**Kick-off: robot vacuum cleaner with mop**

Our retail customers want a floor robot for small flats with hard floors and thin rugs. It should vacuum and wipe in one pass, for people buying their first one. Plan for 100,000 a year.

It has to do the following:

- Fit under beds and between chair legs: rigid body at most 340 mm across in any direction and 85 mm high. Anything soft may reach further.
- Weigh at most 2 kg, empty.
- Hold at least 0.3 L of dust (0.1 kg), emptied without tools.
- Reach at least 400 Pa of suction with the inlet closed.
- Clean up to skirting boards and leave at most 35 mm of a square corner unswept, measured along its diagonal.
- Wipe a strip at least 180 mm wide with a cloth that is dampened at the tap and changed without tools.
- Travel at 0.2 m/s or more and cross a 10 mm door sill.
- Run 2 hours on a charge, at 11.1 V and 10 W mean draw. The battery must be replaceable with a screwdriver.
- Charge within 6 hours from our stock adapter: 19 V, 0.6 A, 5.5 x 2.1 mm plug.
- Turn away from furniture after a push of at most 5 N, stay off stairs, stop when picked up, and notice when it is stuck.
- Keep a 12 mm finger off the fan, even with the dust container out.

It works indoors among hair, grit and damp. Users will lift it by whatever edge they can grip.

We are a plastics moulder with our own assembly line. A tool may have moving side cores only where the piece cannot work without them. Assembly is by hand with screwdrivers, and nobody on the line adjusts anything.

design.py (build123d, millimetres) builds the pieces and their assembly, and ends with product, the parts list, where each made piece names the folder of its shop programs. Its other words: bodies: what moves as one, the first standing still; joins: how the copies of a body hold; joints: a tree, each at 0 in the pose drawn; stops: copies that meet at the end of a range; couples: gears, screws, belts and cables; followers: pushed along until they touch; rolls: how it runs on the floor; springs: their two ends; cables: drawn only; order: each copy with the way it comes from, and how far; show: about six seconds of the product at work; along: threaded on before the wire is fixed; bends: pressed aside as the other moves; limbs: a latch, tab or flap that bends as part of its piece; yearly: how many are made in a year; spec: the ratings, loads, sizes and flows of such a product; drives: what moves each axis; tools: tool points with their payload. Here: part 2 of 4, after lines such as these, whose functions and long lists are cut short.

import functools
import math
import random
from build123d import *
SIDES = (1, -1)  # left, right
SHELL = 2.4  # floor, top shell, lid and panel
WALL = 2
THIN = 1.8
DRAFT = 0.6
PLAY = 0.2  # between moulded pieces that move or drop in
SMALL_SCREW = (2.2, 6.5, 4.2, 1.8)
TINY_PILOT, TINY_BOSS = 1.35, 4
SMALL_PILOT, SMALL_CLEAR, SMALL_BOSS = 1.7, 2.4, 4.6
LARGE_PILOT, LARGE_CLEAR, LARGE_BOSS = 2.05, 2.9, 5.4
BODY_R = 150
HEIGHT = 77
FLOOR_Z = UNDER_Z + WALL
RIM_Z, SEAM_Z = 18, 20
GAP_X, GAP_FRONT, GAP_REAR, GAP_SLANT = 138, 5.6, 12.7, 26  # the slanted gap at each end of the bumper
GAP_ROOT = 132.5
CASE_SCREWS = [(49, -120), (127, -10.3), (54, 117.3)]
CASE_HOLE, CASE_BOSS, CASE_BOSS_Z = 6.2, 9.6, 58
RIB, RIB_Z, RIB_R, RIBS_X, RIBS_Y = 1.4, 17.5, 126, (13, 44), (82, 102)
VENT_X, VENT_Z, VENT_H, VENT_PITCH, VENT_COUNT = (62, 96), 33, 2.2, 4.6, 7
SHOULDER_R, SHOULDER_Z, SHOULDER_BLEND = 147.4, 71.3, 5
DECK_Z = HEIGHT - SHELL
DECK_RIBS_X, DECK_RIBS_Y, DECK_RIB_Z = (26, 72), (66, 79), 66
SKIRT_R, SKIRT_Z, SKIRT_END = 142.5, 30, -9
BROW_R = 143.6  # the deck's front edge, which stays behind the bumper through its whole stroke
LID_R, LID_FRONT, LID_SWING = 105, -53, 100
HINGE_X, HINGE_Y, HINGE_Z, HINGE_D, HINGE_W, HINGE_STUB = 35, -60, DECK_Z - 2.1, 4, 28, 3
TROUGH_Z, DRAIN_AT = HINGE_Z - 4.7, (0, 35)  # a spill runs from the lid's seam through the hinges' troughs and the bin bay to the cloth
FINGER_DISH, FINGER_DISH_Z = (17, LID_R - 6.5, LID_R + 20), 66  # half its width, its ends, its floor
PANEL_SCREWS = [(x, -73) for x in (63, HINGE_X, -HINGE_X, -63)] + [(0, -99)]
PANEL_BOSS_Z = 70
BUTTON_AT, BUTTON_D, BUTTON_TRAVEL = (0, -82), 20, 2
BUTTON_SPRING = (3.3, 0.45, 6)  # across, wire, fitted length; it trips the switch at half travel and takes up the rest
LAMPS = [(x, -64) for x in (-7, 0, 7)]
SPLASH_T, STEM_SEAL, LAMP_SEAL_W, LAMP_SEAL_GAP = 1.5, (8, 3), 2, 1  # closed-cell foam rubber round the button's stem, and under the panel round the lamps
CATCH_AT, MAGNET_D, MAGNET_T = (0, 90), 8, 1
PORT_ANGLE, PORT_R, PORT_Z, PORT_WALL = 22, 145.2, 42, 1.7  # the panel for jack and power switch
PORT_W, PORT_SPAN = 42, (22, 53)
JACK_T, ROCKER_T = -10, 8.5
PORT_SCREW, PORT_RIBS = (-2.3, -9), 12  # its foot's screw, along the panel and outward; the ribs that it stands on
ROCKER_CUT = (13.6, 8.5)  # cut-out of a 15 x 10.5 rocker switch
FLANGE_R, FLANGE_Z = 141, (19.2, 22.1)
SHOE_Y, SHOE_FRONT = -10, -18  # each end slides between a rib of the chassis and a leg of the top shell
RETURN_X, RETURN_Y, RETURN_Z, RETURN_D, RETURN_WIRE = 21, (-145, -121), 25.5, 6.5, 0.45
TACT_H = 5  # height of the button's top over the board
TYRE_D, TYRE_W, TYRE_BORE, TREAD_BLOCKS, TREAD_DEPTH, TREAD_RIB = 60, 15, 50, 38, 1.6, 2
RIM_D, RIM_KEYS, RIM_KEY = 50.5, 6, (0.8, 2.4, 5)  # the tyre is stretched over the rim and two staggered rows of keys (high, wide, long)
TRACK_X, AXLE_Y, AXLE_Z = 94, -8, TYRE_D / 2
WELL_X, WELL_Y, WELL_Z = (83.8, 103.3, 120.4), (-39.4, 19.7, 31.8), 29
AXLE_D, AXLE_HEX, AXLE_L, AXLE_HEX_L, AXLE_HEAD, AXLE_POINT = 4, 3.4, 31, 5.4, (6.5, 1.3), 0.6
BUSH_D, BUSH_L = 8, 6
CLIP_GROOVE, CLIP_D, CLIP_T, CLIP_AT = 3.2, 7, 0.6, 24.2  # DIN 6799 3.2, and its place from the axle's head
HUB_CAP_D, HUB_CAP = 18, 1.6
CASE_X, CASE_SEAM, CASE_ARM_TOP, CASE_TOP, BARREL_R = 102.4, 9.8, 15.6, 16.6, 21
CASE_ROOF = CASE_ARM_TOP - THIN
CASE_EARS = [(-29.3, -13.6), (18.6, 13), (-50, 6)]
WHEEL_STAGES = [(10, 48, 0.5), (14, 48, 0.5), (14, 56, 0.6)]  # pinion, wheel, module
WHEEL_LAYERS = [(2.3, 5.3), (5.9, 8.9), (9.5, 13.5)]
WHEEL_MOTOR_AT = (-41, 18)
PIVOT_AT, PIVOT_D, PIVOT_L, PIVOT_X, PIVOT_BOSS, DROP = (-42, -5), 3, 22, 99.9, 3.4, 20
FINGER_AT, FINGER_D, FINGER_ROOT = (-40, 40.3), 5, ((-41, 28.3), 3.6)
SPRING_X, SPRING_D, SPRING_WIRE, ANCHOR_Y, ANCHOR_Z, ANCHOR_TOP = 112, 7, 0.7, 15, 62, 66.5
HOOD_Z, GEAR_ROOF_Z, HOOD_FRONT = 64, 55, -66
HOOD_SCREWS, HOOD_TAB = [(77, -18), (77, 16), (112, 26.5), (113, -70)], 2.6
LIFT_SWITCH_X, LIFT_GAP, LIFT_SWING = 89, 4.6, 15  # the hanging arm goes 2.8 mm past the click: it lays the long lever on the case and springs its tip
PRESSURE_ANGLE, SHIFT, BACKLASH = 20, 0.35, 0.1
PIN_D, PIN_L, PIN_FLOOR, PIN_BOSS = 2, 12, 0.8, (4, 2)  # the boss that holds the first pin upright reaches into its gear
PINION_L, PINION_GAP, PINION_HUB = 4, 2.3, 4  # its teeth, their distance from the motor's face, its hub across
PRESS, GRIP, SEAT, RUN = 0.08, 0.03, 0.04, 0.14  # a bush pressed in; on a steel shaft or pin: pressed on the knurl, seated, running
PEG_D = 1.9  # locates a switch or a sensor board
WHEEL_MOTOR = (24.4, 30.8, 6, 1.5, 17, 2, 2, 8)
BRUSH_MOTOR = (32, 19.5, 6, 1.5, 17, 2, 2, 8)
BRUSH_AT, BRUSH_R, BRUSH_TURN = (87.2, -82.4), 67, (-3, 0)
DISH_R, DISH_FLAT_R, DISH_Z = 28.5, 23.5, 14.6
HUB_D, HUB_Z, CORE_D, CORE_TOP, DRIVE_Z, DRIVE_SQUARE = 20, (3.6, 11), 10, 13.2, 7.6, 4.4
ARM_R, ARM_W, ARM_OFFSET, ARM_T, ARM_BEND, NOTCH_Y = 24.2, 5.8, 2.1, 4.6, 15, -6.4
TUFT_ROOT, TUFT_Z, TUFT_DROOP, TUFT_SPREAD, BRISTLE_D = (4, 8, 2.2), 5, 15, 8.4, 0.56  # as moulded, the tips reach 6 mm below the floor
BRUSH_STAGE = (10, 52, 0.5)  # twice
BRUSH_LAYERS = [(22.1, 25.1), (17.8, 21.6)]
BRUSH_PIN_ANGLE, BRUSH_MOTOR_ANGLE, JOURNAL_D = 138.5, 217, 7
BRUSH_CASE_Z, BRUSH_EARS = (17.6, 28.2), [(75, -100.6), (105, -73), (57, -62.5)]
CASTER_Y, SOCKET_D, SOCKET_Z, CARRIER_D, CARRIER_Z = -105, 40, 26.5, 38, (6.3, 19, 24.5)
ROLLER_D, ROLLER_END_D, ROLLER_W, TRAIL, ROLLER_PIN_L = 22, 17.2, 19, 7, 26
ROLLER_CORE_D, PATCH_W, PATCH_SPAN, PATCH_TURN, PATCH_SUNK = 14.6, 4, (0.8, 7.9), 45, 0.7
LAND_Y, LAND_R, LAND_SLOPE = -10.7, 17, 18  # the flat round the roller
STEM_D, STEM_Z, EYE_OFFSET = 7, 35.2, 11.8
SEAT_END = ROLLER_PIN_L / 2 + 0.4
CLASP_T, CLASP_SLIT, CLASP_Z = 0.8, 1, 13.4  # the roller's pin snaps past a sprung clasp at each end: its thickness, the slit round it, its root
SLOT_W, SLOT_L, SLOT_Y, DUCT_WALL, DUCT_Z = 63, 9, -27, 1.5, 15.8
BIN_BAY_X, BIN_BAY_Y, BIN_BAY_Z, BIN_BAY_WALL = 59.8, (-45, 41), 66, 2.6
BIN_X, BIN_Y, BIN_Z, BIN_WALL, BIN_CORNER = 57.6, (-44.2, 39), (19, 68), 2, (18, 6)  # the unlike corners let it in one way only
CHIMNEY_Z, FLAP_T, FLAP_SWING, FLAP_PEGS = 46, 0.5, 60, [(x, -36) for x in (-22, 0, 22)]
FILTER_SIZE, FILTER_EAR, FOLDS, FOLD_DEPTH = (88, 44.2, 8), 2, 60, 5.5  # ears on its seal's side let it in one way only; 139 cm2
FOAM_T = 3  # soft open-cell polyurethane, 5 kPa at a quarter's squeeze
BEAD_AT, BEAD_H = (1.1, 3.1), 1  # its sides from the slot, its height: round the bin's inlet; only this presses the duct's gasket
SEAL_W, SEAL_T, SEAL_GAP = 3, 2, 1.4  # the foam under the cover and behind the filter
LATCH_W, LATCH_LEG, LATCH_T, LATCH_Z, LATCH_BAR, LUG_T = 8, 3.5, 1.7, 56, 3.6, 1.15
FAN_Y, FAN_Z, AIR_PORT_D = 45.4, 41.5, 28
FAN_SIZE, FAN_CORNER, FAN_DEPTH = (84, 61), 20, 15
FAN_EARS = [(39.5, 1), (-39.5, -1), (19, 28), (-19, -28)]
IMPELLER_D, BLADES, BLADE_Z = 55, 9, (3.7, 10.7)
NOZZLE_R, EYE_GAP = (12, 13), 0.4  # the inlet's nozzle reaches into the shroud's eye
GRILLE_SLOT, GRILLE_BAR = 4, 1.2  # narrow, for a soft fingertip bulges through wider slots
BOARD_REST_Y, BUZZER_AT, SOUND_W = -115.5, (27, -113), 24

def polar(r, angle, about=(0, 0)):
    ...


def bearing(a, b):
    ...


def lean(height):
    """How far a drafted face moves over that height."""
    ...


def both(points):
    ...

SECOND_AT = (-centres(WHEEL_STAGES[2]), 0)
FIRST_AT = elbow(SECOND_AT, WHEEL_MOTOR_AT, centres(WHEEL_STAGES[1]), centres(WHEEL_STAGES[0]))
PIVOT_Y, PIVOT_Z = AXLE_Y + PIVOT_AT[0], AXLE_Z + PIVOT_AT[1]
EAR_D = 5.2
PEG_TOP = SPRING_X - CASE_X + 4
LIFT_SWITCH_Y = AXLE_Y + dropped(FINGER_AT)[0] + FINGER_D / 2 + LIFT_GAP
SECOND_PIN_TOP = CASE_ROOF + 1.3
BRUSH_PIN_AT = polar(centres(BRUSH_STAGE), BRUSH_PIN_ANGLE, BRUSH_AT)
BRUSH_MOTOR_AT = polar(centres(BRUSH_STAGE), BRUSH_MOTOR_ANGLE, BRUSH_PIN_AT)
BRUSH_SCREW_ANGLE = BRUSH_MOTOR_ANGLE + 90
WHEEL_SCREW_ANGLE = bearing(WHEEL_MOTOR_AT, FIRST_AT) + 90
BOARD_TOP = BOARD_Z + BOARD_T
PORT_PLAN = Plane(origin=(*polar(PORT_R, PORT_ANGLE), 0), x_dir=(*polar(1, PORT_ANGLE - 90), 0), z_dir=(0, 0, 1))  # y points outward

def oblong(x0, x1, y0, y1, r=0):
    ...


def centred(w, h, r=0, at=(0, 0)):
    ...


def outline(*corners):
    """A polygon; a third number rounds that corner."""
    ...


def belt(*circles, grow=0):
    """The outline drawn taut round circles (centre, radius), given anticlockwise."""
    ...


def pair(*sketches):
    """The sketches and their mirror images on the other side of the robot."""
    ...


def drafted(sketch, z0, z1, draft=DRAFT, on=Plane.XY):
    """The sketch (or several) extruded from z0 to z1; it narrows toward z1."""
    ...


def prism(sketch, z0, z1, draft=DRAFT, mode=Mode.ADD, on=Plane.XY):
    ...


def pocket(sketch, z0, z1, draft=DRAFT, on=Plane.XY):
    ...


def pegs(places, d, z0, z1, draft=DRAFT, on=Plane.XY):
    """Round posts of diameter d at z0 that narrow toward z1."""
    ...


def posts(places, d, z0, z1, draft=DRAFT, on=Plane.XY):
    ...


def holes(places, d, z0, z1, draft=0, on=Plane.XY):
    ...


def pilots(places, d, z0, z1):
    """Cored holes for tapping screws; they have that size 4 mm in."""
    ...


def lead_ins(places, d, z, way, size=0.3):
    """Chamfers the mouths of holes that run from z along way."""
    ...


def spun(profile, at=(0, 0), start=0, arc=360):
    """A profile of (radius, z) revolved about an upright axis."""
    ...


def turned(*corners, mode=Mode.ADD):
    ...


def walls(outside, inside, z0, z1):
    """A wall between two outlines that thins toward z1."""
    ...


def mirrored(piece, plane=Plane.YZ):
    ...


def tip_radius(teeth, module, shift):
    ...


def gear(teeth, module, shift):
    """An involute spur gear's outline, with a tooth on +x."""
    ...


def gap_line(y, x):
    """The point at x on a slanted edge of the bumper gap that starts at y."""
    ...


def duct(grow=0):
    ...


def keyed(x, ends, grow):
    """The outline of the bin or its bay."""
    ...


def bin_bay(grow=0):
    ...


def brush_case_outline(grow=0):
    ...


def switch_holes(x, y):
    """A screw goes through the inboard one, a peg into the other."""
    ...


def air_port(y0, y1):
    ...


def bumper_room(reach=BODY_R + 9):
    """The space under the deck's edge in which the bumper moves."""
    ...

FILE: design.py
def brow_room():
    """The bumper stands as high as the deck, whose front edge is set back for it."""
    reach, low = BODY_R + 9, SHOULDER_Z - 0.5
    half = [(reach, -reach), gap_line(GAP_REAR - 0.3, reach), gap_line(GAP_REAR - 0.3, GAP_ROOT)]
    with BuildPart() as room:
        prism(outline(*half, *[(-x, y) for x, y in half[::-1]]), HEIGHT + 1, low)
        turned((0, low - 1), (BROW_R + 0.1, low - 1), (BROW_R, HEIGHT, 2), (SKIRT_R - 4, HEIGHT + 0.1), (SKIRT_R - 4, HEIGHT + 2), (0, HEIGHT + 2), mode=Mode.SUBTRACT)
    return room.part


def vent_cuts():
    """Each slot runs along y through the wall, and no further."""
    slots = pair(*[oblong(*VENT_X, VENT_Z + k * VENT_PITCH, VENT_Z + k * VENT_PITCH + VENT_H, 0.8) for k in range(VENT_COUNT)])
    with BuildPart() as cuts:
        prism(slots, -BODY_R, -BODY_R / 2, 0, on=Plane.XZ)
        holes([(0, 0)], 2 * (BODY_R - 6), SEAM_Z, HEIGHT)
    return list(cuts.solids())


def port_notch():
    """Open to the seam, so that the shell slides down over the side panel."""
    half, high = PORT_W / 2 - 2, PORT_SPAN[1] - 1.5
    with BuildPart() as notch:
        prism(oblong(-half - lean(high - SEAM_Z), half + lean(high - SEAM_Z), -6, 8), SEAM_Z - 1, high, on=PORT_PLAN)
        slack = lean(PORT_SPAN[1] - SEAM_Z) + 0.06
        prism(centred(PORT_W + 2 * slack + PLAY, PORT_WALL + 2 * slack, 0, (0, -PORT_WALL / 2)), SEAM_Z - 1, PORT_SPAN[1] + 0.1, on=PORT_PLAN)
    return notch.part


def make_side_panel():
    (t, out), sole, top = PORT_SCREW, PORT_SPAN[0] - PORT_Z, PORT_SPAN[1] - PORT_Z
    with BuildPart() as panel:
        prism(oblong(-PORT_W / 2, PORT_W / 2, sole, top), 0, -PORT_WALL, 0)
        chamfer(panel.faces().sort_by(Axis.Y)[-1].edges(), 0.5)  # leads it into the shell's grooves
        holes([(JACK_T, 0)], 8.2, 0, -PORT_WALL)
        pocket(centred(*ROCKER_CUT, 0, (ROCKER_T, 0)), 0, -PORT_WALL, 0)
        prism(oblong(t - 5.5, t + 5.5, sole, sole + WALL + 0.15), -PORT_WALL, out - 4)
        prism([oblong(t + side * 4, t + side * 5.4, sole + 1, sole + 8) for side in SIDES], -PORT_WALL, out + 1, 1)
        pocket(belt(((t, out), SMALL_CLEAR / 2), ((t, out - 6), SMALL_CLEAR / 2 + 0.1)), -sole + 1, -sole - 3, 0, Plane.XZ)
    return panel.part


def finger_dish(grow=0):
    """A fingertip gets under the lid's edge here."""
    half, front, rear = FINGER_DISH
    return drafted(oblong(-half - grow, half + grow, front - grow, rear + grow, 8 + grow), HEIGHT + 1, FINGER_DISH_Z - grow, 5)[0]


def lamp_opening(grow=0):
    return oblong(LAMPS[0][0] - 3.3 - grow, LAMPS[-1][0] + 3.3 + grow, LAMPS[0][1] - 3 - grow, LAMPS[0][1] + 3 + grow, 1 + grow)


def hinge_trough(grow=0):
    return pair(oblong(HINGE_X - HINGE_W / 2 - 0.4 - grow, HINGE_X + HINGE_W / 2 + 0.4 + grow, HINGE_Y - 5.2 - grow, LID_FRONT + 3.2 + 2 * grow))


@functools.cache
def deck_hollows():
    """All that opens to the top, under the lid and the panel, in groups that don't overlap."""
    top, mouth = HEIGHT, lean(DECK_Z - FLOOR_Z) + 0.1
    return [
        [*drafted(bin_bay(mouth), top, BIN_BAY_Z), *pegs(PANEL_SCREWS, SMALL_BOSS + 1, top, PANEL_BOSS_Z), *pegs([BUTTON_AT], BUTTON_D + 3.6, top, DECK_Z - 1.2 - BUTTON_TRAVEL, 0),
         *pegs([CATCH_AT], MAGNET_D + 3.8, top, DECK_Z - MAGNET_T - PLAY, 1),
         *drafted(pair(centred(HINGE_W + 2 * HINGE_STUB + 0.6, HINGE_D + 0.35, 0, (HINGE_X, HINGE_Y))), top, HINGE_Z - HINGE_D / 2 - 0.15)],
        [*pegs([CATCH_AT], MAGNET_D + 0.1, DECK_Z - MAGNET_T, DECK_Z - 2 * MAGNET_T - PLAY, 0), *drafted(hinge_trough(), top, TROUGH_Z), finger_dish()],
        drafted(pair(oblong(HINGE_X - 4, HINGE_X, LID_FRONT, BIN_BAY_Y[0] + 1)), top, TROUGH_Z),  # drains the troughs
        drafted(centred(2 * math.sqrt(LID_R**2 - HINGE_Y**2) + 6, 3, 0, (0, LID_FRONT - 0.6)), top, DECK_Z - 1, 1),  # a gutter under the lid's seam
    ]

@functools.cache
def make_top_shell():
    under = DECK_Z - SHELL
    with BuildPart() as room:
        turned((0, SEAM_Z - 1), (BODY_R - SHELL, SEAM_Z - 1), (SHOULDER_R - SHELL, DECK_Z, SHOULDER_BLEND - SHELL), (LID_R + 2.6, DECK_Z), (LID_R + 2, under), (0, under))
        # Walls that close the bumper gaps, and the side panel's guides, stay
        back = GAP_REAR + 2.6
        corner = [(GAP_ROOT - 2.2, -2), (GAP_ROOT + 0.8, -2), gap_line(GAP_REAR - 1, GAP_ROOT + 0.8), gap_line(GAP_REAR - 1, BODY_R + 4), gap_line(back, BODY_R + 4), gap_line(back, GAP_ROOT - 2.2)]
        pocket(pair(outline(*corner)), DECK_Z + 1, SEAM_Z - 2)
        pocket(pair(oblong(PORT_W / 2 - 2.2, PORT_W / 2 + 2.2, -PORT_WALL - 2.2, 6)), DECK_Z + 1, PORT_SPAN[0] + PLAY, on=PORT_PLAN)
    with BuildPart() as skirt:
        leg = FLANGE_Z[1] + 0.4  # its ends reach down to the bumper's shoes, so that the robot can be lifted by the bumper
        thinning = lean(DECK_Z - leg)
        turned((SKIRT_R - 2.6, DECK_Z + 0.5), (SKIRT_R - 2.6 + thinning, leg), (SKIRT_R - thinning, leg), (SKIRT_R, DECK_Z + 0.5))
        pocket(oblong(-BODY_R, BODY_R, SKIRT_END, BODY_R), SEAM_Z, HEIGHT)
        pocket(oblong(-BODY_R, BODY_R, -BODY_R, SHOE_FRONT - 2), SEAM_Z, SKIRT_Z)
        pocket(oblong(RETURN_X + 3, RETURN_X + 3 + SOUND_W, -BODY_R, BUZZER_AT[1]), SEAM_Z, under)  # lets the buzzer's sound out behind the bumper, under the deck's edge
        prism(pair(oblong(RETURN_X - 1.1, RETURN_X + 1.1, 3 - SKIRT_R, RETURN_Y[1] - 1)), DECK_Z + 0.5, SKIRT_Z)  # keeps the bumper's springs in their cradles
    with BuildPart() as shell:
        posts([(0, 0)], 2 * BODY_R + 4, SEAM_Z, HEIGHT + 1, 0)
        add(room.part, mode=Mode.SUBTRACT)
        add(bumper_room(), mode=Mode.SUBTRACT)
        turned((0, SEAM_Z - 1), (BODY_R, SEAM_Z - 1), (SHOULDER_R, HEIGHT, SHOULDER_BLEND), (LID_R + 0.5, HEIGHT), (LID_R + 0.4, DECK_Z), (0, DECK_Z), mode=Mode.INTERSECT)
        # Under the deck: the skirt behind the bumper, bin collar, bosses, hinge saddles and cups
        add(skirt.part)
        add(brow_room(), mode=Mode.SUBTRACT)
        prism(bin_bay(BIN_BAY_WALL), under + 1, BIN_BAY_Z + 0.3)
        reach = SHOULDER_R - SHOULDER_BLEND - 1
        prism([centred(2 * math.sqrt(reach**2 - y**2), RIB, 0, (0, y)) for y in DECK_RIBS_Y], DECK_Z, DECK_RIB_Z)
        prism(pair(*[oblong(x - RIB / 2, x + RIB / 2, DECK_RIBS_Y[0], math.sqrt(reach**2 - x**2)) for x in DECK_RIBS_X]), DECK_Z, DECK_RIB_Z)
        posts(both(CASE_SCREWS), LARGE_BOSS + 0.6, DECK_Z + 1, CASE_BOSS_Z)
        prism(pair(centred(HINGE_W + 2 * HINGE_STUB + 3.6, HINGE_D + 3.2, 0, (HINGE_X, HINGE_Y))), under + 1, HINGE_Z - HINGE_D / 2 - 1.7)
        prism(hinge_trough(1.6), under + 1, BIN_BAY_Z + 0.3)
        posts(PANEL_SCREWS, SMALL_BOSS + 4.2, under + 1, PANEL_BOSS_Z - 1.6)
        posts([BUTTON_AT], BUTTON_D + 6.6, under + 1, under - 0.6 - BUTTON_TRAVEL)
        posts([BUTTON_AT], 7, under, BOARD_TOP + TACT_H + 0.8)
        posts([CATCH_AT], MAGNET_D + 7, under + 1, DECK_Z - MAGNET_T - PLAY - WALL)
        posts([CATCH_AT], MAGNET_D + 3.4, under, DECK_Z - 2 * MAGNET_T - 1.8)
        add(split(finger_dish(WALL), Plane.XY.offset(DECK_Z), Keep.BOTTOM, mode=Mode.PRIVATE))
        for group in deck_hollows():
            add(group, mode=Mode.SUBTRACT)
        pocket(lamp_opening(), HEIGHT, under - 1, 0)
        pocket(lamp_opening(LAMP_SEAL_W + 0.1), HEIGHT, DECK_Z - LAMP_SEAL_GAP, 0)  # the lamps' seal lies in this
        holes([BUTTON_AT], 3.9, BOARD_TOP + TACT_H, DECK_Z, DRAFT)
        holes(PANEL_SCREWS, SMALL_CLEAR, PANEL_BOSS_Z + 1, PANEL_BOSS_Z - 2)
        pilots(both(CASE_SCREWS), LARGE_PILOT, CASE_BOSS_Z, DECK_Z - 0.5)
        add(vent_cuts(), mode=Mode.SUBTRACT)
        add(port_notch(), mode=Mode.SUBTRACT)
    return shell.part


def deck_disc(y0, y1):
    with BuildSketch() as sketch:
        Circle(LID_R)
        add(oblong(-LID_R - 1, LID_R + 1, y0, y1), mode=Mode.INTERSECT)
        fillet([v for v in sketch.vertices() if min(abs(v.Y - y0), abs(v.Y - y1)) < 0.01], 2)
    return sketch.sketch


def make_lid():
    reach = HEIGHT - HINGE_Z
    with BuildPart() as tabs:
        side_view = outline((HINGE_Y - reach, HINGE_Z), (LID_FRONT + 2.5, HINGE_Z), (LID_FRONT + 2.4, HEIGHT), (HINGE_Y - reach + 0.05, HEIGHT, reach - 0.2))
        prism(side_view, -HINGE_X - HINGE_W, HINGE_X + HINGE_W, 0, on=Plane.YZ)
        prism(pair(centred(HINGE_W, 30, 0, (HINGE_X, HINGE_Y))), HINGE_Z, HEIGHT, 1, Mode.INTERSECT)
    with BuildPart() as lid:
        prism(deck_disc(LID_FRONT, LID_R + 1), DECK_Z, HEIGHT, 0)
        add(tabs.part)
        for side in SIDES:
            posts([(HINGE_Y, HINGE_Z)], HINGE_D, side * HINGE_X - HINGE_W / 2 - HINGE_STUB, side * HINGE_X + HINGE_W / 2 + HINGE_STUB, 0, Plane.YZ)
        posts([CATCH_AT], MAGNET_D + 3, DECK_Z, DECK_Z - MAGNET_T, 1)
        holes([CATCH_AT], MAGNET_D + 0.1, DECK_Z - MAGNET_T, DECK_Z)
        prism(pair(oblong(BIN_X - 12, BIN_X - 10.6, -20, 25)), DECK_Z, BIN_Z[1] + SEAL_GAP + BIN_WALL + PLAY, 1)  # holds the bin down
    return lid.part


def make_control_panel():
    reach, swing = HEIGHT - HINGE_Z, math.radians(LID_SWING)
    stop = reach * (1 - math.cos(swing)) / math.sin(swing)  # the open lid leans on the notches' ends
    with BuildPart() as panel:
        prism(deck_disc(-LID_R - 1, LID_FRONT - 1.3), DECK_Z, HEIGHT, 0)
        pocket(pair(oblong(HINGE_X - HINGE_W / 2 - 0.3, HINGE_X + HINGE_W / 2 + 0.3, HINGE_Y - stop, LID_FRONT)), DECK_Z, HEIGHT, 0)
        posts(PANEL_SCREWS, SMALL_BOSS + 0.3, DECK_Z, PANEL_BOSS_Z)
        pilots(PANEL_SCREWS, SMALL_PILOT, PANEL_BOSS_Z, DECK_Z + 0.9)
        holes([BUTTON_AT], BUTTON_D + 2 * PLAY, DECK_Z, HEIGHT)
        holes(LAMPS, 3.1, DECK_Z, HEIGHT)
        lead_ins([BUTTON_AT], BUTTON_D + 2 * PLAY, HEIGHT, -1, 0.8)
    return panel.part


def make_button():
    across, wire, length = BUTTON_SPRING
    foot, spigot = BOARD_TOP + TACT_H + length, across / 2 - wire + 0.02  # the spring grips the spigot
    with BuildPart() as button:
        # The stem has no shoulder, so that it slides through its seal
        turned((0, foot - 1.2), (spigot - 0.3, foot - 1.2), (spigot, foot - 0.7), (spigot, foot), (1.65, foot), (1.73, DECK_Z + 0.3), (BUTTON_D / 2 - 1.6, DECK_Z + 0.3),
               (BUTTON_D / 2 - 1.5, DECK_Z - 1.2), (BUTTON_D / 2 + 1.5, DECK_Z - 1.2), (BUTTON_D / 2 + 1.5, DECK_Z), (BUTTON_D / 2, DECK_Z),
               (BUTTON_D / 2 - 0.05, HEIGHT, 0.6), (0, HEIGHT))
    return button.part


def make_stem_seal():
    return ring(*STEM_SEAL, SPLASH_T)


def make_lamp_seal():
    with BuildPart() as seal:
        prism(lamp_opening(LAMP_SEAL_W), 0, SPLASH_T, 0)
        pocket(lamp_opening(), 0, SPLASH_T, 0)
    return seal.part


def make_light_guide():
    with BuildPart() as guide:
        prism(oblong(LAMPS[0][0] - 3, LAMPS[-1][0] + 3, LAMPS[0][1] - 2.7, LAMPS[0][1] + 2.7, 1), DECK_Z - 1.5, DECK_Z, 0)
        posts(LAMPS, 3, DECK_Z, HEIGHT, 0)
        posts(LAMPS, 3, DECK_Z - 1.5, BOARD_TOP + 2.5, 1)
    return guide.part


# ---- Drive wheels ----

def rim_keys(row, length, draft):
    """One row of the rim's keys, or of their grooves in the tyre, from the wheel's middle outward."""
    high, wide, _ = RIM_KEY
    key = drafted(oblong(TYRE_BORE / 2 - 1, RIM_D / 2 + high, -wide / 2, wide / 2), 0, row * length, draft)[0]
    return [Rot(0, 0, (k + (2 + row) / 4) * 360 / RIM_KEYS) * key for k in range(RIM_KEYS)]


def make_tyre():
    r, bore, half = TYRE_D / 2, TYRE_BORE / 2, TYRE_W / 2
    with BuildPart() as tyre:
        turned((bore - 0.15, -half), (r - 0.4, -half, 0.6), (r, -TREAD_RIB / 2 - 0.3), (r - 0.2, -TREAD_RIB / 2), (r - 0.2, TREAD_RIB / 2), (r, TREAD_RIB / 2 + 0.3), (r - 0.4, half, 0.6),
               (bore - 0.15, half), (bore, 0))
        for row in SIDES:  # two rows of blocks, half a pitch apart
            groove = drafted(oblong(r - TREAD_DEPTH, r + 1, -1.35, 1.35), row * (half + 0.1), row * TREAD_RIB / 2, 1)[0]
            with PolarLocations(0, TREAD_BLOCKS, (2 + row) * 90 / TREAD_BLOCKS):
                add(groove, mode=Mode.SUBTRACT)
            add(rim_keys(row, half + 0.1, -DRAFT), mode=Mode.SUBTRACT)
    return tyre.part


def make_wheel_hub():
    rim, half, cap = RIM_D / 2, TYRE_W / 2 - 0.2, HUB_CAP_D / 2
    face, end = -TYRE_W / 2 - HUB_CAP, CASE_X - TRACK_X - PLAY
    with BuildPart() as hub:
        turned((AXLE_D / 2 - 0.03, face + AXLE_HEAD[1] + 0.4), (AXLE_D / 2 + 0.4, face + AXLE_HEAD[1]), (AXLE_HEAD[0] / 2 + 0.3, face + AXLE_HEAD[1]), (AXLE_HEAD[0] / 2 + 0.3, face), (cap - 0.3, face), (cap, -half), (rim - 0.15, -half), (rim, 0),
               (rim - 0.15, half), (rim - 1.7, half), (rim - 1.9, THIN - half), (4.2, THIN - half), (4, end), (AXLE_D / 2 + 0.2, end), (AXLE_D / 2 + 0.05, 0), (AXLE_D / 2 - 0.03, 0))
        with PolarLocations(0, 6):
            add(drafted(oblong(3.5, rim - 1, -0.7, 0.7), 1 - half, 2))
        add([key for row in SIDES for key in rim_keys(row, RIM_KEY[2], DRAFT)])
    return hub.part


def make_axle():
    head, high = AXLE_HEAD
    r = AXLE_D / 2 - 0.01
    with BuildPart() as axle:
        turned((0, -high), (head / 2, -high, 0.4), (head / 2, 0), (r, 0), (r, AXLE_L - AXLE_HEX_L), (0, AXLE_L - AXLE_HEX_L))  # the knurl under the hub isn't drawn
        add(spun(oblong(CLIP_GROOVE / 2, AXLE_D, CLIP_AT - 0.05, CLIP_AT + CLIP_T)), mode=Mode.SUBTRACT)
        with BuildSketch(Plane.XY.offset(AXLE_L - AXLE_HEX_L)):
            RegularPolygon(AXLE_HEX / 2, 6, major_radius=False)
        extrude(amount=AXLE_HEX_L)
        turned((r - AXLE_POINT, AXLE_L), (r + AXLE_POINT, AXLE_L - 2 * AXLE_POINT), (r + AXLE_POINT, AXLE_L), mode=Mode.SUBTRACT)
    return axle.part


def make_pinion():
    """It is pressed on until the shaft's end stands on the floor of its hub."""
    deep = WHEEL_MOTOR[7] - PINION_GAP
    with BuildPart() as pinion:
        prism(gear(WHEEL_STAGES[0][0], WHEEL_STAGES[0][2], SHIFT), 0, PINION_L, 0)
        posts([(0, 0)], PINION_HUB, PINION_L, deep + 0.9)
        holes([(0, 0)], WHEEL_MOTOR[6] - GRIP, 0, deep)
        lead_ins([(0, 0)], WHEEL_MOTOR[6], 0, 1)
    return pinion.part


def cluster(driven, driving, thick, length, recess=0):
    """A wheel with the next stage's pinion on it; it turns on a fixed pin."""
    with BuildPart() as piece:
        prism(gear(driven[1], driven[2], -SHIFT), 0, thick, 0)
        prism(gear(driving[0], driving[2], SHIFT), thick, length, 0)
        turned((5.5, 0), (driven[1] * driven[2] / 2 - 2.6, 0), (driven[1] * driven[2] / 2 - 2.8, 1.2), (5.7, 1.2), mode=Mode.SUBTRACT)
        holes([(0, 0)], PIN_D + RUN, 0, length)
        if recess:
            holes([(0, 0)], PIN_BOSS[0] + 2 * PLAY, 0, recess)
        lead_ins([(0, 0)], PIN_D + RUN, recess, 1)
    return piece.part


def make_first_cluster():
    (low, high), (_, end) = WHEEL_LAYERS[:2]
    return cluster(*WHEEL_STAGES[:2], high - low, end + PLAY - low, PIN_BOSS[1] + PLAY)


def make_second_cluster():
    (low, high), (_, end) = WHEEL_LAYERS[1:]
    return cluster(*WHEEL_STAGES[1:], high - low, end + 0.1 - low)


def make_axle_gear():
    _, teeth, module = WHEEL_STAGES[2]
    low, high = WHEEL_LAYERS[2]
    with BuildPart() as piece:
        prism(gear(teeth, module, -SHIFT), low, high, 0)
        turned((4.5, high), (teeth * module / 2 - 3, high), (teeth * module / 2 - 3.2, high - 2), (4.7, high - 2), mode=Mode.SUBTRACT)
        posts([(0, 0)], 7, high, CASE_ROOF + 1.5, 0)  # runs in the cover
        with BuildSketch(Plane.XY.offset(8)):
            RegularPolygon(AXLE_HEX / 2 - 0.02, 6, major_radius=False)
        extrude(amount=CASE_TOP, mode=Mode.SUBTRACT)
        holes([(0, 0)], AXLE_D + 0.7, low, low + 0.8, 45)  # lead-in
    return piece.part


def arm_outline(grow=0):
    """The gear case round motor and cluster gears; it runs into the barrel round the axle."""
    r = tip_radius(*WHEEL_STAGES[0][1:], -SHIFT) + 2.6
    return belt((SECOND_AT, r), (FIRST_AT, r), (WHEEL_MOTOR_AT, 13.4), grow=grow)


def gear_chamber(grow, z0, z1, draft=1):
    return [*drafted(arm_outline(grow), z0, z1, draft), *pegs([(0, 0)], 2 * (BARREL_R + grow), z0, z1, draft)]


def pivot_web():
    return belt((PIVOT_AT, PIVOT_BOSS), (polar(4.5, 48, PIVOT_AT), 3))


def finger_outline():
    return belt((FINGER_AT, FINGER_D / 2), FINGER_ROOT)


@functools.cache
def make_left_gear_case():
    screws = [polar(side * WHEEL_MOTOR[4] / 2, WHEEL_SCREW_ANGLE, WHEEL_MOTOR_AT) for side in SIDES]
    first_seat, second_seat = WHEEL_LAYERS[0][0] + PIN_BOSS[1], WHEEL_LAYERS[1][0] - 0.1
    with BuildPart() as case:
        add(gear_chamber(0, CASE_SEAM, 0))
        posts(CASE_EARS, EAR_D, CASE_SEAM, CASE_SEAM - 3)
        posts(CASE_EARS, EAR_D - 0.6, CASE_SEAM - 3, 0)
        prism(pivot_web(), CASE_SEAM, 0)
        prism(finger_outline(), 3, 0, 0)  # presses the lift switch
        posts([FINGER_AT], SMALL_BOSS, 3, PEG_TOP)  # the spring hooks on here
        add(gear_chamber(-1, CASE_SEAM, CASE_SEAM + 1, 0))  # the cover laps over this
        add(gear_chamber(-WALL, CASE_SEAM + 1, THIN), mode=Mode.SUBTRACT)
        # Seats for bush, pins and motor
        posts([(0, 0)], BUSH_D + 3.6, THIN, THIN + BUSH_L)
        posts([FIRST_AT], 5, THIN, WHEEL_LAYERS[0][0] - 0.1)
        posts([FIRST_AT], PIN_BOSS[0], THIN, first_seat)
        posts([SECOND_AT], 5, THIN, second_seat)
        holes([(0, 0)], AXLE_D + 1, 0, THIN)  # the bush stands on this shoulder
        holes([(0, 0)], BUSH_D - PRESS, THIN, THIN + 2.8)
        holes([(0, 0)], BUSH_D - PRESS + lean(2 * (BUSH_L - 2.8)), THIN + BUSH_L, THIN + 2.8, DRAFT)
        lead_ins([(0, 0)], BUSH_D, THIN + BUSH_L, -1)
        for place, seat, floor in ((FIRST_AT, first_seat, PIN_FLOOR), (SECOND_AT, second_seat, SECOND_PIN_TOP - PIN_L)):
            holes([place], PIN_D + SEAT, seat, floor)
            lead_ins([place], PIN_D + SEAT, seat, -1)
        holes([WHEEL_MOTOR_AT], WHEEL_MOTOR[2] + 0.1, 0, THIN)
        holes(screws, 2.2, 0, THIN)
        holes([PIVOT_AT], PIVOT_D + RUN + lean(2 * CASE_SEAM), CASE_SEAM, 0, DRAFT)
        lead_ins([PIVOT_AT], PIVOT_D + 2 * RUN, CASE_SEAM, -1)
        pilots(CASE_EARS, SMALL_PILOT, CASE_SEAM, 1.5)
        pilots([FINGER_AT], SMALL_PILOT, PEG_TOP, 2)
    return case.part


def make_right_gear_case():
    return mirrored(make_left_gear_case(), Plane.XY)


@functools.cache
def make_left_gear_cover():
    with BuildPart() as cover:
        prism(arm_outline(), CASE_SEAM, CASE_ARM_TOP, 1)
        turned((0, CASE_SEAM), (BARREL_R, CASE_SEAM), (BARREL_R - 0.15, CASE_TOP, 1), (0, CASE_TOP))
        posts(CASE_EARS, EAR_D, CASE_SEAM, CASE_SEAM + 1.6, 0)
        holes(CASE_EARS, SMALL_SCREW[2] + 0.4, CASE_TOP + 1, CASE_SEAM + 1.6, DRAFT)
        prism(pivot_web(), CASE_SEAM, CASE_ARM_TOP)
        add(gear_chamber(-WALL, CASE_SEAM, CASE_ROOF), mode=Mode.SUBTRACT)
        add(gear_chamber(-0.95, CASE_SEAM, CASE_SEAM + 1.1, 0), mode=Mode.SUBTRACT)
        # Seats for the pins and the axle gear
        posts([FIRST_AT], 5, CASE_ROOF, WHEEL_LAYERS[1][1] + 2 * PLAY)
        holes([FIRST_AT], PIN_D + SEAT, CASE_SEAM - 1, PIN_FLOOR + PIN_L + PLAY)
        lead_ins([FIRST_AT], PIN_D + SEAT, WHEEL_LAYERS[1][1] + 2 * PLAY, 1, 0.5)
        posts([SECOND_AT], 5, CASE_ARM_TOP - 0.5, CASE_TOP - 0.1, 0)
        holes([SECOND_AT], PIN_D + SEAT, CASE_SEAM, SECOND_PIN_TOP + PLAY)
        lead_ins([SECOND_AT], PIN_D + SEAT, CASE_ROOF, 1)
        holes([(0, 0)], 7.15, CASE_SEAM, CASE_ROOF + 1.7)
        lead_ins([(0, 0)], 7.15, CASE_ROOF, 1)
        holes([PIVOT_AT], PIVOT_D + RUN, CASE_SEAM, CASE_TOP)
        lead_ins([PIVOT_AT], PIVOT_D + RUN, CASE_ARM_TOP, -1, 0.5)
        holes(CASE_EARS, SMALL_CLEAR, CASE_SEAM, CASE_SEAM + 2)
    return cover.part


def make_right_gear_cover():
    return mirrored(make_left_gear_cover(), Plane.XY)


def hood(inset, low):
    """The wheel cover's outside, or with an inset its room: an arch over tyre and motor, and a lower box over the gear case."""
    inner, step, outer = WELL_X[0] - 1.9 + inset, WELL_X[1] + 1.9 - inset, WELL_X[2] + 1.7 - inset
    front, radius, centre = HOOD_FRONT + inset, 38 - inset, (-4.2, HOOD_Z - 38)
    with BuildSketch() as side_view:
        with Locations(centre):
            Circle(radius)
        add(oblong(front - 1, centre[0], 0, HOOD_Z - inset))
    with BuildPart() as body:
        prism(oblong(inner, step, front, WELL_Y[2] + 9), low, HOOD_Z + 1)
        prism(side_view.sketch, inner - 1, step + 1, 0, Mode.INTERSECT, Plane.YZ)
        prism(oblong(inner, outer, front, WELL_Y[1] + 1.9 - inset), low, GEAR_ROOF_Z - inset)
    return body.part


def motor_notch():
    return drafted(oblong(WELL_X[0] - 5, WELL_X[0] + 1, HOOD_FRONT + 2.6, -27.5), WELL_Z - 1, HOOD_Z - 3)[0]


def arm_notch():
    return drafted(oblong(WELL_X[1] - 2, WELL_X[1] + 3, HOOD_FRONT + 2.2, -21.8), GEAR_ROOF_Z - 3, HOOD_Z - THIN - 0.01)[0]


@functools.cache
def make_left_wheel_cover():
    switch_screw, switch_peg = switch_holes(LIFT_SWITCH_X, LIFT_SWITCH_Y)
    hanging = Pos(PIVOT_Y, PIVOT_Z) * Rot(0, 0, -DROP) * Pos(-PIVOT_AT[0], -PIVOT_AT[1]) * finger_outline()
    with BuildPart() as cover:
        add(hood(0, WELL_Z))
        prism([belt((at, 3.6), (polar(6, way, at), 3.7)) for at, way in zip(HOOD_SCREWS, (0, 0, -90, 90))], WELL_Z, WELL_Z + HOOD_TAB, 0)
        add(hood(THIN, WELL_Z - 1), mode=Mode.SUBTRACT)
        add([motor_notch(), arm_notch()], mode=Mode.SUBTRACT)
        pocket(oblong(CASE_X - 0.6, WELL_X[2] - 0.6, HOOD_FRONT + 2.3, -32.2), HOOD_Z + 1, GEAR_ROOF_Z - 2.5)  # the arm's finger comes through here
        pocket(hanging, CASE_X - 0.55, WELL_X[1] + 3, 0, Plane.YZ)  # and stops on the slot's end
        pocket(oblong(WELL_X[1] + 2.2, WELL_X[2] - 0.7, -34, -22), GEAR_ROOF_Z + 1, GEAR_ROOF_Z - 2.5, 0)
        prism(oblong(CASE_X + 3, CASE_X + 14, AXLE_Y - 1, AXLE_Y + 1), GEAR_ROOF_Z - 1, AXLE_Z + BARREL_R - 0.01, 0)  # the arm's upper stop
        keeper = PIVOT_X + PIVOT_L + PLAY  # a tab keeps the pivot pin in its lugs
        prism(oblong(keeper - 1.4, keeper + 1.6, PIVOT_Y - 3, PIVOT_Y + 3), WELL_Z, WELL_Z + WALL)
        prism(oblong(keeper, keeper + 1.6, PIVOT_Y - 3, PIVOT_Y + 3), WELL_Z, PIVOT_Z - 2)
        posts([(SPRING_X, ANCHOR_Y)], LARGE_BOSS, GEAR_ROOF_Z, ANCHOR_TOP)
        posts([switch_peg], PEG_D, HOOD_Z, HOOD_Z + 2.8, 0)
        posts([switch_screw], TINY_BOSS, HOOD_Z - 1, HOOD_Z - 5)
        holes([switch_screw], TINY_PILOT + lean(5), HOOD_Z - 5, HOOD_Z, DRAFT)
        pilots([(SPRING_X, ANCHOR_Y)], LARGE_PILOT, ANCHOR_TOP, GEAR_ROOF_Z)
        holes(HOOD_SCREWS, LARGE_CLEAR, WELL_Z, WELL_Z + HOOD_TAB)
    return cover.part


def make_right_wheel_cover():
    return mirrored(make_left_wheel_cover())


def spring_ends(side):
    """From the near side of the arm's peg to the near side of the post on the wheel cover; an eye goes round each."""
    peg, post = Vector(side * SPRING_X, AXLE_Y + FINGER_AT[0], AXLE_Z + FINGER_AT[1]), Vector(side * SPRING_X, ANCHOR_Y, ANCHOR_Z)
    way = (post - peg).normalized()
    return peg + way * 2.3, post - way * 3.1


def coil(d, wire, length):
    with BuildPart() as spring:
        posts([(0, 0)], d, 0, length, 0)
        holes([(0, 0)], d - 2 * wire, 0, length)
    return spring.part


def make_wheel_spring():
    start, end = spring_ends(1)
    return coil(SPRING_D, SPRING_WIRE, (end - start).length)


def make_bumper_spring():
    return coil(RETURN_D, RETURN_WIRE, RETURN_Y[1] - RETURN_Y[0])


def make_button_spring():
    return coil(*BUTTON_SPRING)


# ---- Side brushes ----

def make_brush_cluster():
    (low, high), (end, _) = BRUSH_LAYERS
    return cluster(BRUSH_STAGE, BRUSH_STAGE, high - low, high - end)


def make_brush_gear():
    low, high = BRUSH_LAYERS[1]
    with BuildPart() as piece:
        prism(gear(*BRUSH_STAGE[1:], -SHIFT), low, high, 0)
        turned((4, high), (10.4, high), (10.2, high - 1.8), (4.2, high - 1.8), mode=Mode.SUBTRACT)
        posts([(0, 0)], JOURNAL_D + 0.05, low, CORE_TOP)
        prism(centred(DRIVE_SQUARE, DRIVE_SQUARE), CORE_TOP, DRIVE_Z)
        holes([(0, 0)], 3 + RUN, high, DISH_Z + 0.4)
        pilots([(0, 0)], SMALL_PILOT, DRIVE_Z, high)
    return piece.part


@functools.cache
def make_left_brush_case():
    low, top = BRUSH_CASE_Z
    screws = [polar(side * BRUSH_MOTOR[4] / 2, BRUSH_SCREW_ANGLE, BRUSH_MOTOR_AT) for side in SIDES]
    with BuildPart() as case:
        prism(brush_case_outline(), top, low)
        prism([belt((at, 3.3), (polar(7, bearing(at, BRUSH_PIN_AT), at), 4.5)) for at in BRUSH_EARS], top, top - WALL, 0)
        pocket(brush_case_outline(-1.7), low, top - WALL)
        posts([BRUSH_PIN_AT], 5, top - WALL, BRUSH_LAYERS[0][1] + PLAY)
        posts([BRUSH_AT], 3.9, top - WALL, BRUSH_LAYERS[1][1] + PLAY)
        posts([BRUSH_AT], 3, BRUSH_LAYERS[1][1] + PLAY, low + 1.2, 0)  # the brush gear's upper bearing
        holes([BRUSH_PIN_AT], PIN_D + SEAT, low, top - 0.7)
        lead_ins([BRUSH_PIN_AT], PIN_D + SEAT, BRUSH_LAYERS[0][1] + PLAY, 1, 0.5)
        holes([BRUSH_MOTOR_AT], BRUSH_MOTOR[2] + 0.1, low, top)
        holes(screws, 2.2, top - WALL, top)
        holes(BRUSH_EARS, SMALL_CLEAR, top - WALL, top)
    return case.part


def make_right_brush_case():
    return mirrored(make_left_brush_case())


def tuft_root():
    wide, long, high = TUFT_ROOT
    return drafted(centred(wide, high, 0.5), 0.8 - long, 0.8, 0, Plane.XZ)[0]


@functools.cache
def make_tuft(on_floor=True):
    droop, pitch = math.radians(TUFT_DROOP), BRISTLE_D + 0.1
    length = BRUSH_R - ARM_R - 0.3
    lift = (pitch + BRISTLE_D / 2 - TUFT_Z + length * math.sin(droop)) / math.cos(droop) if on_floor else 0
    with BuildPart() as tuft:
        add(tuft_root())
        bristles = []
        for row, count, spread in ((-1, 6, 1), (0, 5, 0.8), (1, 6, 0.72)):
            for k in range(count):
                across = k - (count - 1) / 2
                root, tip = Vector(across * pitch, 0, row * pitch), Vector(across / (count - 1) * TUFT_SPREAD * spread, -length + (k + row + 1) % 3 * 0.5, row * pitch)
                path = Edge.make_bezier(*[root + (tip - root) * (n / 3) + Vector(0, 0, lift * share) for n, share in enumerate((0, 0, 0.5, 1))])
                start = Plane(root, z_dir=tip - root)
                bristles.append(Solid.sweep(Face(Wire.make_circle(BRISTLE_D / 2, start)), path) if on_floor else Solid.make_cylinder(BRISTLE_D / 2, (tip - root).length, start))
        add(bristles)
    return tuft.part


def tuft_places(side):
    return [Rot(0, 0, 120 * k) * Pos(side * ARM_OFFSET, -ARM_R, TUFT_Z) * Rot(TUFT_DROOP, 0, 0) for k in range(3)]


def core_body():
    with BuildPart() as body:
        posts([(0, 0)], CORE_D, HUB_Z[0], CORE_TOP)
        with PolarLocations(0, 3, 90):  # keys in the soft hub
            add(drafted(oblong(3, CORE_D / 2 + 1.5, -0.8, 0.8), HUB_Z[0] + 2, HUB_Z[0] + 5, 0))
    return body.part


def make_brush_core():
    with BuildPart() as core:
        add(core_body())
        pocket(centred(DRIVE_SQUARE + 0.1, DRIVE_SQUARE + 0.1), CORE_TOP, DRIVE_Z)
        holes([(0, 0)], SMALL_SCREW[2] + 1, HUB_Z[0], DRIVE_Z - THIN, 3)
        lead_ins([(0, 0)], SMALL_SCREW[2] + 0.9, HUB_Z[0], 1, 0.6)
        holes([(0, 0)], SMALL_CLEAR, HUB_Z[0], DRIVE_Z)
    return core.part

@functools.cache
def make_left_brush_hub():
    r, (low, top), x = HUB_D / 2, HUB_Z, ARM_OFFSET
    plan = outline((x - ARM_W / 2 - 0.6, -6.6), (x - ARM_W / 2, -14, 40), (x - ARM_W / 2 + 0.1, -ARM_R), (x + ARM_W / 2 - 0.1, -ARM_R), (x + ARM_W / 2 + 0.3, -16, 40), (x + ARM_W / 2 - 0.1, -5))
    tip, neck = [TUFT_Z + (ARM_R - y) * math.tan(math.radians(TUFT_DROOP)) - ARM_T / 2 for y in (ARM_R + 1, ARM_BEND)]
    side_view = outline((-ARM_R - 1, tip), (-ARM_BEND, neck, 20), (-4, low + 0.6), (-4, neck + ARM_T), (-ARM_BEND, neck + ARM_T, 20), (-ARM_R - 1, tip + ARM_T))
    with BuildPart() as arm:
        prism(plan, TUFT_Z, 0, 2)
        prism(plan, TUFT_Z, top, 2)
        prism(side_view, -r, r, 0, Mode.INTERSECT, Plane.YZ)
    with BuildPart() as hub:
        turned((0, low), (CORE_D / 2 + 0.6, low), (r, TUFT_Z + 0.4, 1.6), (r - 0.15, top), (0, top))
        with PolarLocations(0, 3):
            add(drafted(oblong(x + 2, r + 1, -r - 1, NOTCH_Y), low, top, 0), mode=Mode.SUBTRACT)  # a notch beside each arm
            add(arm.part)
        add(core_body(), mode=Mode.SUBTRACT)
        add([place * tuft_root() for place in tuft_places(1)], mode=Mode.SUBTRACT)
    return hub.part


def make_right_brush_hub():
    return mirrored(make_left_brush_hub())


def ring(outside, inside, thick):
    with BuildPart() as piece:
        posts([(0, 0)], outside, 0, thick, 0)
        holes([(0, 0)], inside, 0, thick)
    return piece.part


def make_felt_washer():
    return ring(14, JOURNAL_D - 0.25, 1.5)


# ---- Caster ----

def barrel_outline(grow=0):
    """The roller seen from below, its axle along x."""
    x, r, end = ROLLER_W / 2 + grow, ROLLER_D / 2 + grow, ROLLER_END_D / 2 + grow
    with BuildSketch() as sketch:
        with BuildLine():
            for side in SIDES:
                ThreePointArc((-x, side * end), (0, side * r), (x, side * end))
                Line((side * x, -end), (side * x, end))
        make_face()
    return Pos(0, -TRAIL) * sketch.sketch


def roller_barrel(sunk=0):
    end, half = ROLLER_END_D / 2 - sunk, ROLLER_W / 2
    with BuildSketch() as profile:
        with BuildLine():
            ThreePointArc((end, -half), (ROLLER_D / 2 - sunk, 0), (end, half))
            Polyline((end, half), (0, half), (0, -half), (end, -half))
        make_face()
    return spun(profile.sketch, start=30)


def roller_insert():
    """The core's drum with its two staggered rows of lugs, which lie sunk in windows of the tread."""
    r, half = ROLLER_CORE_D / 2, ROLLER_W / 2 + 1
    with BuildPart() as body:
        turned((0, -half), (r - 0.15, -half), (r, 0), (r - 0.15, half), (0, half))
        for row in SIDES:
            with PolarLocations(0, 3, 30 - 30 * row):
                add(drafted(oblong(r - 1, ROLLER_D, -PATCH_W / 2, PATCH_W / 2), row * PATCH_SPAN[0], row * PATCH_SPAN[1]))
    return body.part


def make_roller_core():
    half = ROLLER_W / 2
    with BuildPart() as core:
        add(roller_insert())
        add(roller_barrel(PATCH_SUNK), mode=Mode.INTERSECT)
        for end in SIDES:
            turned((2.4, end * half), (ROLLER_CORE_D / 2 - 1.4, end * half), (ROLLER_CORE_D / 2 - 1.6, end), (2.6, end), mode=Mode.SUBTRACT)
            posts([(0, 0)], 4.6, end * half, end * (half + 0.4), 10)
            holes([(0, 0)], PIN_D + RUN + 0.15, end * (half + 0.4), end * 3, DRAFT)
        holes([(0, 0)], PIN_D + RUN, -3, 3)
    return core.part


def make_roller_tread():
    with BuildPart() as tread:
        add(roller_barrel())
        add(roller_insert(), mode=Mode.SUBTRACT)
    return tread.part


def pin_seats():
    """Keyholes into which the roller's pin snaps."""
    z = ROLLER_D / 2
    with BuildSketch() as keyhole:
        with Locations((-TRAIL, z)):
            Circle(PIN_D / 2)
        add(outline((-TRAIL - 0.8, z), (-TRAIL - 0.8, z - 0.8), (-TRAIL - 2.2, z - 1.7), (-TRAIL - 2.3, 0), (-TRAIL + 2.3, 0), (-TRAIL + 2.2, z - 1.7), (-TRAIL + 0.8, z - 0.8), (-TRAIL + 0.8, z)))
    return drafted(keyhole.sketch, -SEAT_END, SEAT_END, 0, Plane.YZ)[0]


def clasp_slits():
    """They free the stem's side of each keyhole as a clasp; the other side stays solid and takes the knocks of a sill."""
    z, face = ROLLER_D / 2, PIN_D / 2 - TRAIL
    crown, back, wall = face - 0.8, face + CLASP_T, face + CLASP_T + CLASP_SLIT
    before = outline((crown, z), (face, z), (face - 0.05, CLASP_Z, 0.3), (crown + 0.05, CLASP_Z, 0.3))
    behind = outline((back - 0.1, 0), (wall + 0.1, 0), (wall - 0.05, CLASP_Z, 0.4), (back + 0.05, CLASP_Z, 0.4))
    beside, reach = pair(oblong(SEAT_END - CLASP_SLIT, SEAT_END, crown, wall)), SEAT_END - CLASP_SLIT / 2
    return [drafted([before, behind], -reach, reach, 0, Plane.YZ), drafted(beside, CARRIER_Z[0], CLASP_Z)]


def roller_pocket():
    return drafted(barrel_outline(0.75), CARRIER_Z[0] - 1, CARRIER_Z[2] - THIN)[0]


def carrier_slope(lift=0):
    """Behind the flat round the roller the carrier rises as a cone."""
    low, run = CARRIER_Z[0] + lift, CARRIER_D / 2
    return spun(outline((LAND_R - 1, low - 3), (LAND_R, low), (LAND_R + run, low + run * math.tan(math.radians(LAND_SLOPE))), (LAND_R + run, low - 3)), (0, LAND_Y), 270)


def carrier_hollows():
    """All that opens to the top: the room behind the roller, and the steps beside it."""
    r, (low, _, top) = CARRIER_D / 2, CARRIER_Z
    with BuildPart() as hollow:
        turned((0, low + THIN), (13.4, low + THIN, 7), (r - THIN, 15.4, 6), (r - 1.6, top + 1), (0, top + 1))
        add(carrier_slope(THIN), mode=Mode.SUBTRACT)
        pocket(barrel_outline(2.5), low, top + 2)
        pocket(oblong(-r, r, -r, -0.8), low, top + 2)
    step = ROLLER_W / 2 + 2.4
    return [hollow.part, *drafted(outline((-r - 1, -r - 1), (r + 1, -r - 1), (r + 1, 0), (step, 0), (step, -15.5), (-step, -15.5), (-step, 0), (-r - 1, 0)), top + 1, CLASP_Z + CLASP_T)]


def make_caster_carrier():
    r, (low, rim, top) = CARRIER_D / 2, CARRIER_Z
    with BuildPart() as carrier:
        turned((0, low), (15.6, low, 3), (r - 0.2, 14.6, 8), (r, rim), (r - 0.1, top), (0, top))
        add(carrier_slope(), mode=Mode.SUBTRACT)
        for hollow in carrier_hollows():
            add(hollow, mode=Mode.SUBTRACT)
        add([roller_pocket()], mode=Mode.SUBTRACT)
        add(pin_seats(), mode=Mode.SUBTRACT)
        for slits in clasp_slits():
            add(slits, mode=Mode.SUBTRACT)
        pocket(pair(outline((11.4, 3.6 - TRAIL), (13.8, 3.6 - TRAIL), (11.4, 5.7 - TRAIL))), low, low + 2.5, 2)
        posts([(0, 0)], 11, top, SOCKET_Z - 0.7, 1)  # thrust face and stem
        posts([(0, 0)], STEM_D + 0.05, SOCKET_Z - 0.7, STEM_Z)
        pilots([(0, 0)], LARGE_PILOT, STEM_Z, top)
        pocket(centred(15, 3.4, 0, (0, -EYE_OFFSET + 0.5)), top, top - 3, 0)  # the eye sees the roller through this
    return carrier.part


# ---- Bin and fan ----

def bin_outline(grow=0):
    return keyed(BIN_X, BIN_Y, grow)


BIN_FLARE = lean(BIN_Z[1] - BIN_Z[0])
BIN_FLOOR = BIN_Z[0] + BIN_WALL
COVER_Z = BIN_Z[1] + SEAL_GAP
FILTER = Plane(origin=(0, BIN_Y[1] - BIN_WALL - SEAL_GAP + lean(BIN_WALL + FILTER_SIZE[1] / 2), BIN_FLOOR + FILTER_SIZE[1] / 2), x_dir=(1, 0, 0), z_dir=(0, -1, lean(1)))


def chimney():
    return drafted(duct(0.2), BIN_Z[0] - 1, CHIMNEY_Z + 1)[0]


def make_bin():
    x, rear, deep, side = FILTER_SIZE[0] / 2 + 0.1, BIN_Y[1] - BIN_WALL, FILTER_SIZE[2] + SEAL_GAP, BIN_X + BIN_FLARE
    with BuildPart() as box:
        prism(bin_outline(BIN_FLARE), BIN_Z[1], BIN_Z[0])
        chamfer(box.faces().sort_by(Axis.Z)[0].edges(), 1.4)  # leads it past the port's gasket
        prism(duct(BEAD_AT[1]), BIN_Z[0], BIN_Z[0] - BEAD_H, 2)
        pocket(duct(BEAD_AT[0]), BIN_Z[0] - BEAD_H, BIN_Z[0], 2)
        posts([(0, 0)], 5, BIN_Z[0], BIN_Z[0] - BEAD_H, 20)  # the gate's pad
        prism(pair(oblong(side - 1, side + LUG_T, -LATCH_W / 2, LATCH_W / 2)), BIN_Z[1], LATCH_Z)  # the cover's latches catch under these
        pocket(bin_outline(BIN_FLARE - BIN_WALL), BIN_Z[1], BIN_FLOOR)
        prism(duct(THIN), BIN_FLOOR, CHIMNEY_Z)
        prism([oblong(px - 1.6, px + 1.6, py - 1.8, SLOT_Y - SLOT_L / 2 - 0.5) for px, py in FLAP_PEGS], BIN_FLOOR, CHIMNEY_Z)
        posts(FLAP_PEGS, 2, CHIMNEY_Z, CHIMNEY_Z + 2, 0)
        posts(FLAP_PEGS, 2.45, CHIMNEY_Z + 2, CHIMNEY_Z + 3.4, 20)  # barbs
        ear, step = x + FILTER_EAR, rear - SEAL_GAP - FILTER_EAR - 0.4
        guide = outline((ear, rear + 1.2), (ear, step), (x, step), (x, rear - deep), (x - 3, rear - deep), (x - 3, rear - deep - 2), (x + 2, rear - deep - 2), (x + 2, step - 2),
                        (ear + 2, step - 2), (ear + 2, rear + 1.2))
        prism(pair(guide), BIN_FLOOR, BIN_Z[1] - 6)  # guides for the filter
        add([chimney(), air_port(rear - 1, BIN_Y[1] + 1)], mode=Mode.SUBTRACT)
    return box.part


def finger_wells(grow=0):
    return [centred(30 + 2 * grow, 15 + 2 * grow, 5 + grow, (0, 6 + side * 11.5)) for side in SIDES]


def latch_windows():
    side = BIN_X + BIN_FLARE
    return drafted(pair(oblong(side, side + 6, -LATCH_W / 2 - PLAY, LATCH_W / 2 + PLAY)), COVER_Z + BIN_WALL + 1, LATCH_Z)


def make_bin_cover():
    z, top, side, half, low = COVER_Z, COVER_Z + BIN_WALL, BIN_X + BIN_FLARE, LATCH_W / 2 + LATCH_LEG, LATCH_Z - LATCH_BAR
    with BuildPart() as cover:
        prism(bin_outline(BIN_FLARE), z, top, 0)
        add(walls(bin_outline(BIN_FLARE - SEAL_W - 0.1), bin_outline(BIN_FLARE - SEAL_W - 1.4), z, z - 4))
        prism(centred(FILTER_SIZE[0], 1.3, 0, (0, BIN_Y[1] - FILTER_SIZE[2])), z, z - 4)  # keeps the filter down
        # A loop on each side springs over the bin's lug; a finger nail under its ramp frees it
        prism(pair(oblong(side + 0.1, side + 0.1 + LATCH_T, -half, half)), top, low)
        prism(pair(oblong(side - 1, side + 0.5, -half + 0.1, half - 0.1)), z, top, 0)
        add(latch_windows(), mode=Mode.SUBTRACT)
        pocket(pair(outline((side, low), (side + 1.15, low), (side, low + 3))), -half, half, 0, Plane.XZ)
        prism(finger_wells(BIN_WALL), z, z - 9, 3)
        pocket(finger_wells(), top, z - 9 + BIN_WALL, 3)
    return cover.part


def make_cover_seal():
    with BuildPart() as seal:
        prism(bin_outline(BIN_FLARE), 0, SEAL_T, 0)
        pocket(bin_outline(BIN_FLARE - SEAL_W), 0, SEAL_T, 0)
    return seal.part


def make_filter_seal():
    wide, high, _ = FILTER_SIZE
    with BuildPart() as seal:
        prism(centred(wide, high, 2), 0, SEAL_T, 0)
        pocket(centred(wide - 2 * SEAL_W, high - 2 * SEAL_W, 1), 0, SEAL_T, 0)
    return seal.part


def make_inlet_flap():
    y = FLAP_PEGS[0][1]
    with BuildPart() as flap:
        prism(oblong(-SLOT_W / 2 - 1.5, SLOT_W / 2 + 1.5, y, SLOT_Y + SLOT_L / 2 + 1.5), CHIMNEY_Z, CHIMNEY_Z + FLAP_T, 0)
        prism(oblong(-SLOT_W / 2 - 1.5, SLOT_W / 2 + 1.5, y - 2.5, y + 2.5), CHIMNEY_Z, CHIMNEY_Z + 2, 0)
        holes(FLAP_PEGS, 1.75, CHIMNEY_Z, CHIMNEY_Z + 2)
    return flap.part


def make_filter_frame():
    wide, high, deep = FILTER_SIZE
    with BuildPart() as frame:
        prism(centred(wide, high, 1), 0, deep - 0.3)
        prism(centred(wide + 2 * FILTER_EAR, high - 3), 0, FILTER_EAR, 0)
        pocket(centred(wide - 3.2, high - 3.2), 0, deep - 1.5)
        with BuildSketch():
            with GridLocations(wide / 4 - 1, high / 2 - 2, 4, 2):
                RectangleRounded(wide / 4 - 3, high / 2 - 4, 1.5)
        extrude(amount=deep, mode=Mode.SUBTRACT)
    return frame.part


def make_filter_mesh():
    with BuildPart() as mesh:
        prism(centred(FILTER_SIZE[0] - 1, FILTER_SIZE[1] - 1), FILTER_SIZE[2] - 0.3, FILTER_SIZE[2] - 0.1, 0)
    return mesh.part


def make_pleated_filter():
    wide, high, deep = FILTER_SIZE[0] - 3.5, FILTER_SIZE[1] - 3.4, FILTER_SIZE[2] - 1.5
    folds = [(wide * (k / FOLDS - 0.5), deep - FOLD_DEPTH * (k % 2)) for k in range(FOLDS + 1)]
    with BuildPart() as pleats:
        prism(outline(*[(x, z - 0.9) for x, z in folds], *folds[::-1]), -high / 2, high / 2, 0, on=Plane.XZ)
    return pleats.part


def make_duct_gasket():
    with BuildPart() as gasket:
        prism(duct(3.7), 0, FOAM_T, 0)
        pocket(duct(0.5), 0, FOAM_T, 0)
    return gasket.part


def make_port_gasket():
    return ring(AIR_PORT_D + 10, AIR_PORT_D, FOAM_T)


def make_battery_pad():
    with BuildPart() as pad:
        prism(centred(40, 12, 2), 0, 2, 0)
    return pad.part


def fan_outline(grow=0):
    return centred(FAN_SIZE[0] + 2 * grow, FAN_SIZE[1] + 2 * grow, FAN_CORNER + grow)


def fan_outlets():
    (x1, y1), _, (x0, y0), _ = FAN_EARS
    return drafted([oblong(side * x0, side * (x1 + 9), side * (y0 + 9), side * y1) for side in SIDES], FAN_DEPTH + 1, 1.6)


def make_fan_housing():
    """The air comes in at the middle and leaves by two opposite corners; in the impeller's direction the room round it widens toward each."""
    with BuildPart() as housing:
        prism(fan_outline(), FAN_DEPTH, 0)
        pocket(fan_outline(-1.6), FAN_DEPTH, 1.6)
        add(fan_outlets(), mode=Mode.SUBTRACT)
        posts(FAN_EARS, SMALL_BOSS + 0.2, 1, FAN_DEPTH)
        pilots(FAN_EARS, SMALL_PILOT, FAN_DEPTH, 2)
        posts([(0, 0)], 2 * NOZZLE_R[1], 1, BLADE_Z[0] - 0.5)
        holes([(0, 0)], 2 * NOZZLE_R[0], 0, BLADE_Z[0])
        lead_ins([(0, 0)], 2 * NOZZLE_R[0], 0, 1, 0.6)
        bars = [centred(AIR_PORT_D, GRILLE_BAR, 0, (0, k * (GRILLE_SLOT + GRILLE_BAR) / 2)) for k in (-3, -1, 1, 3)]
        prism([*bars, centred(1.6, AIR_PORT_D)], 0, 1.6, 0)  # keeps a finger out when the bin is away
    return housing.part
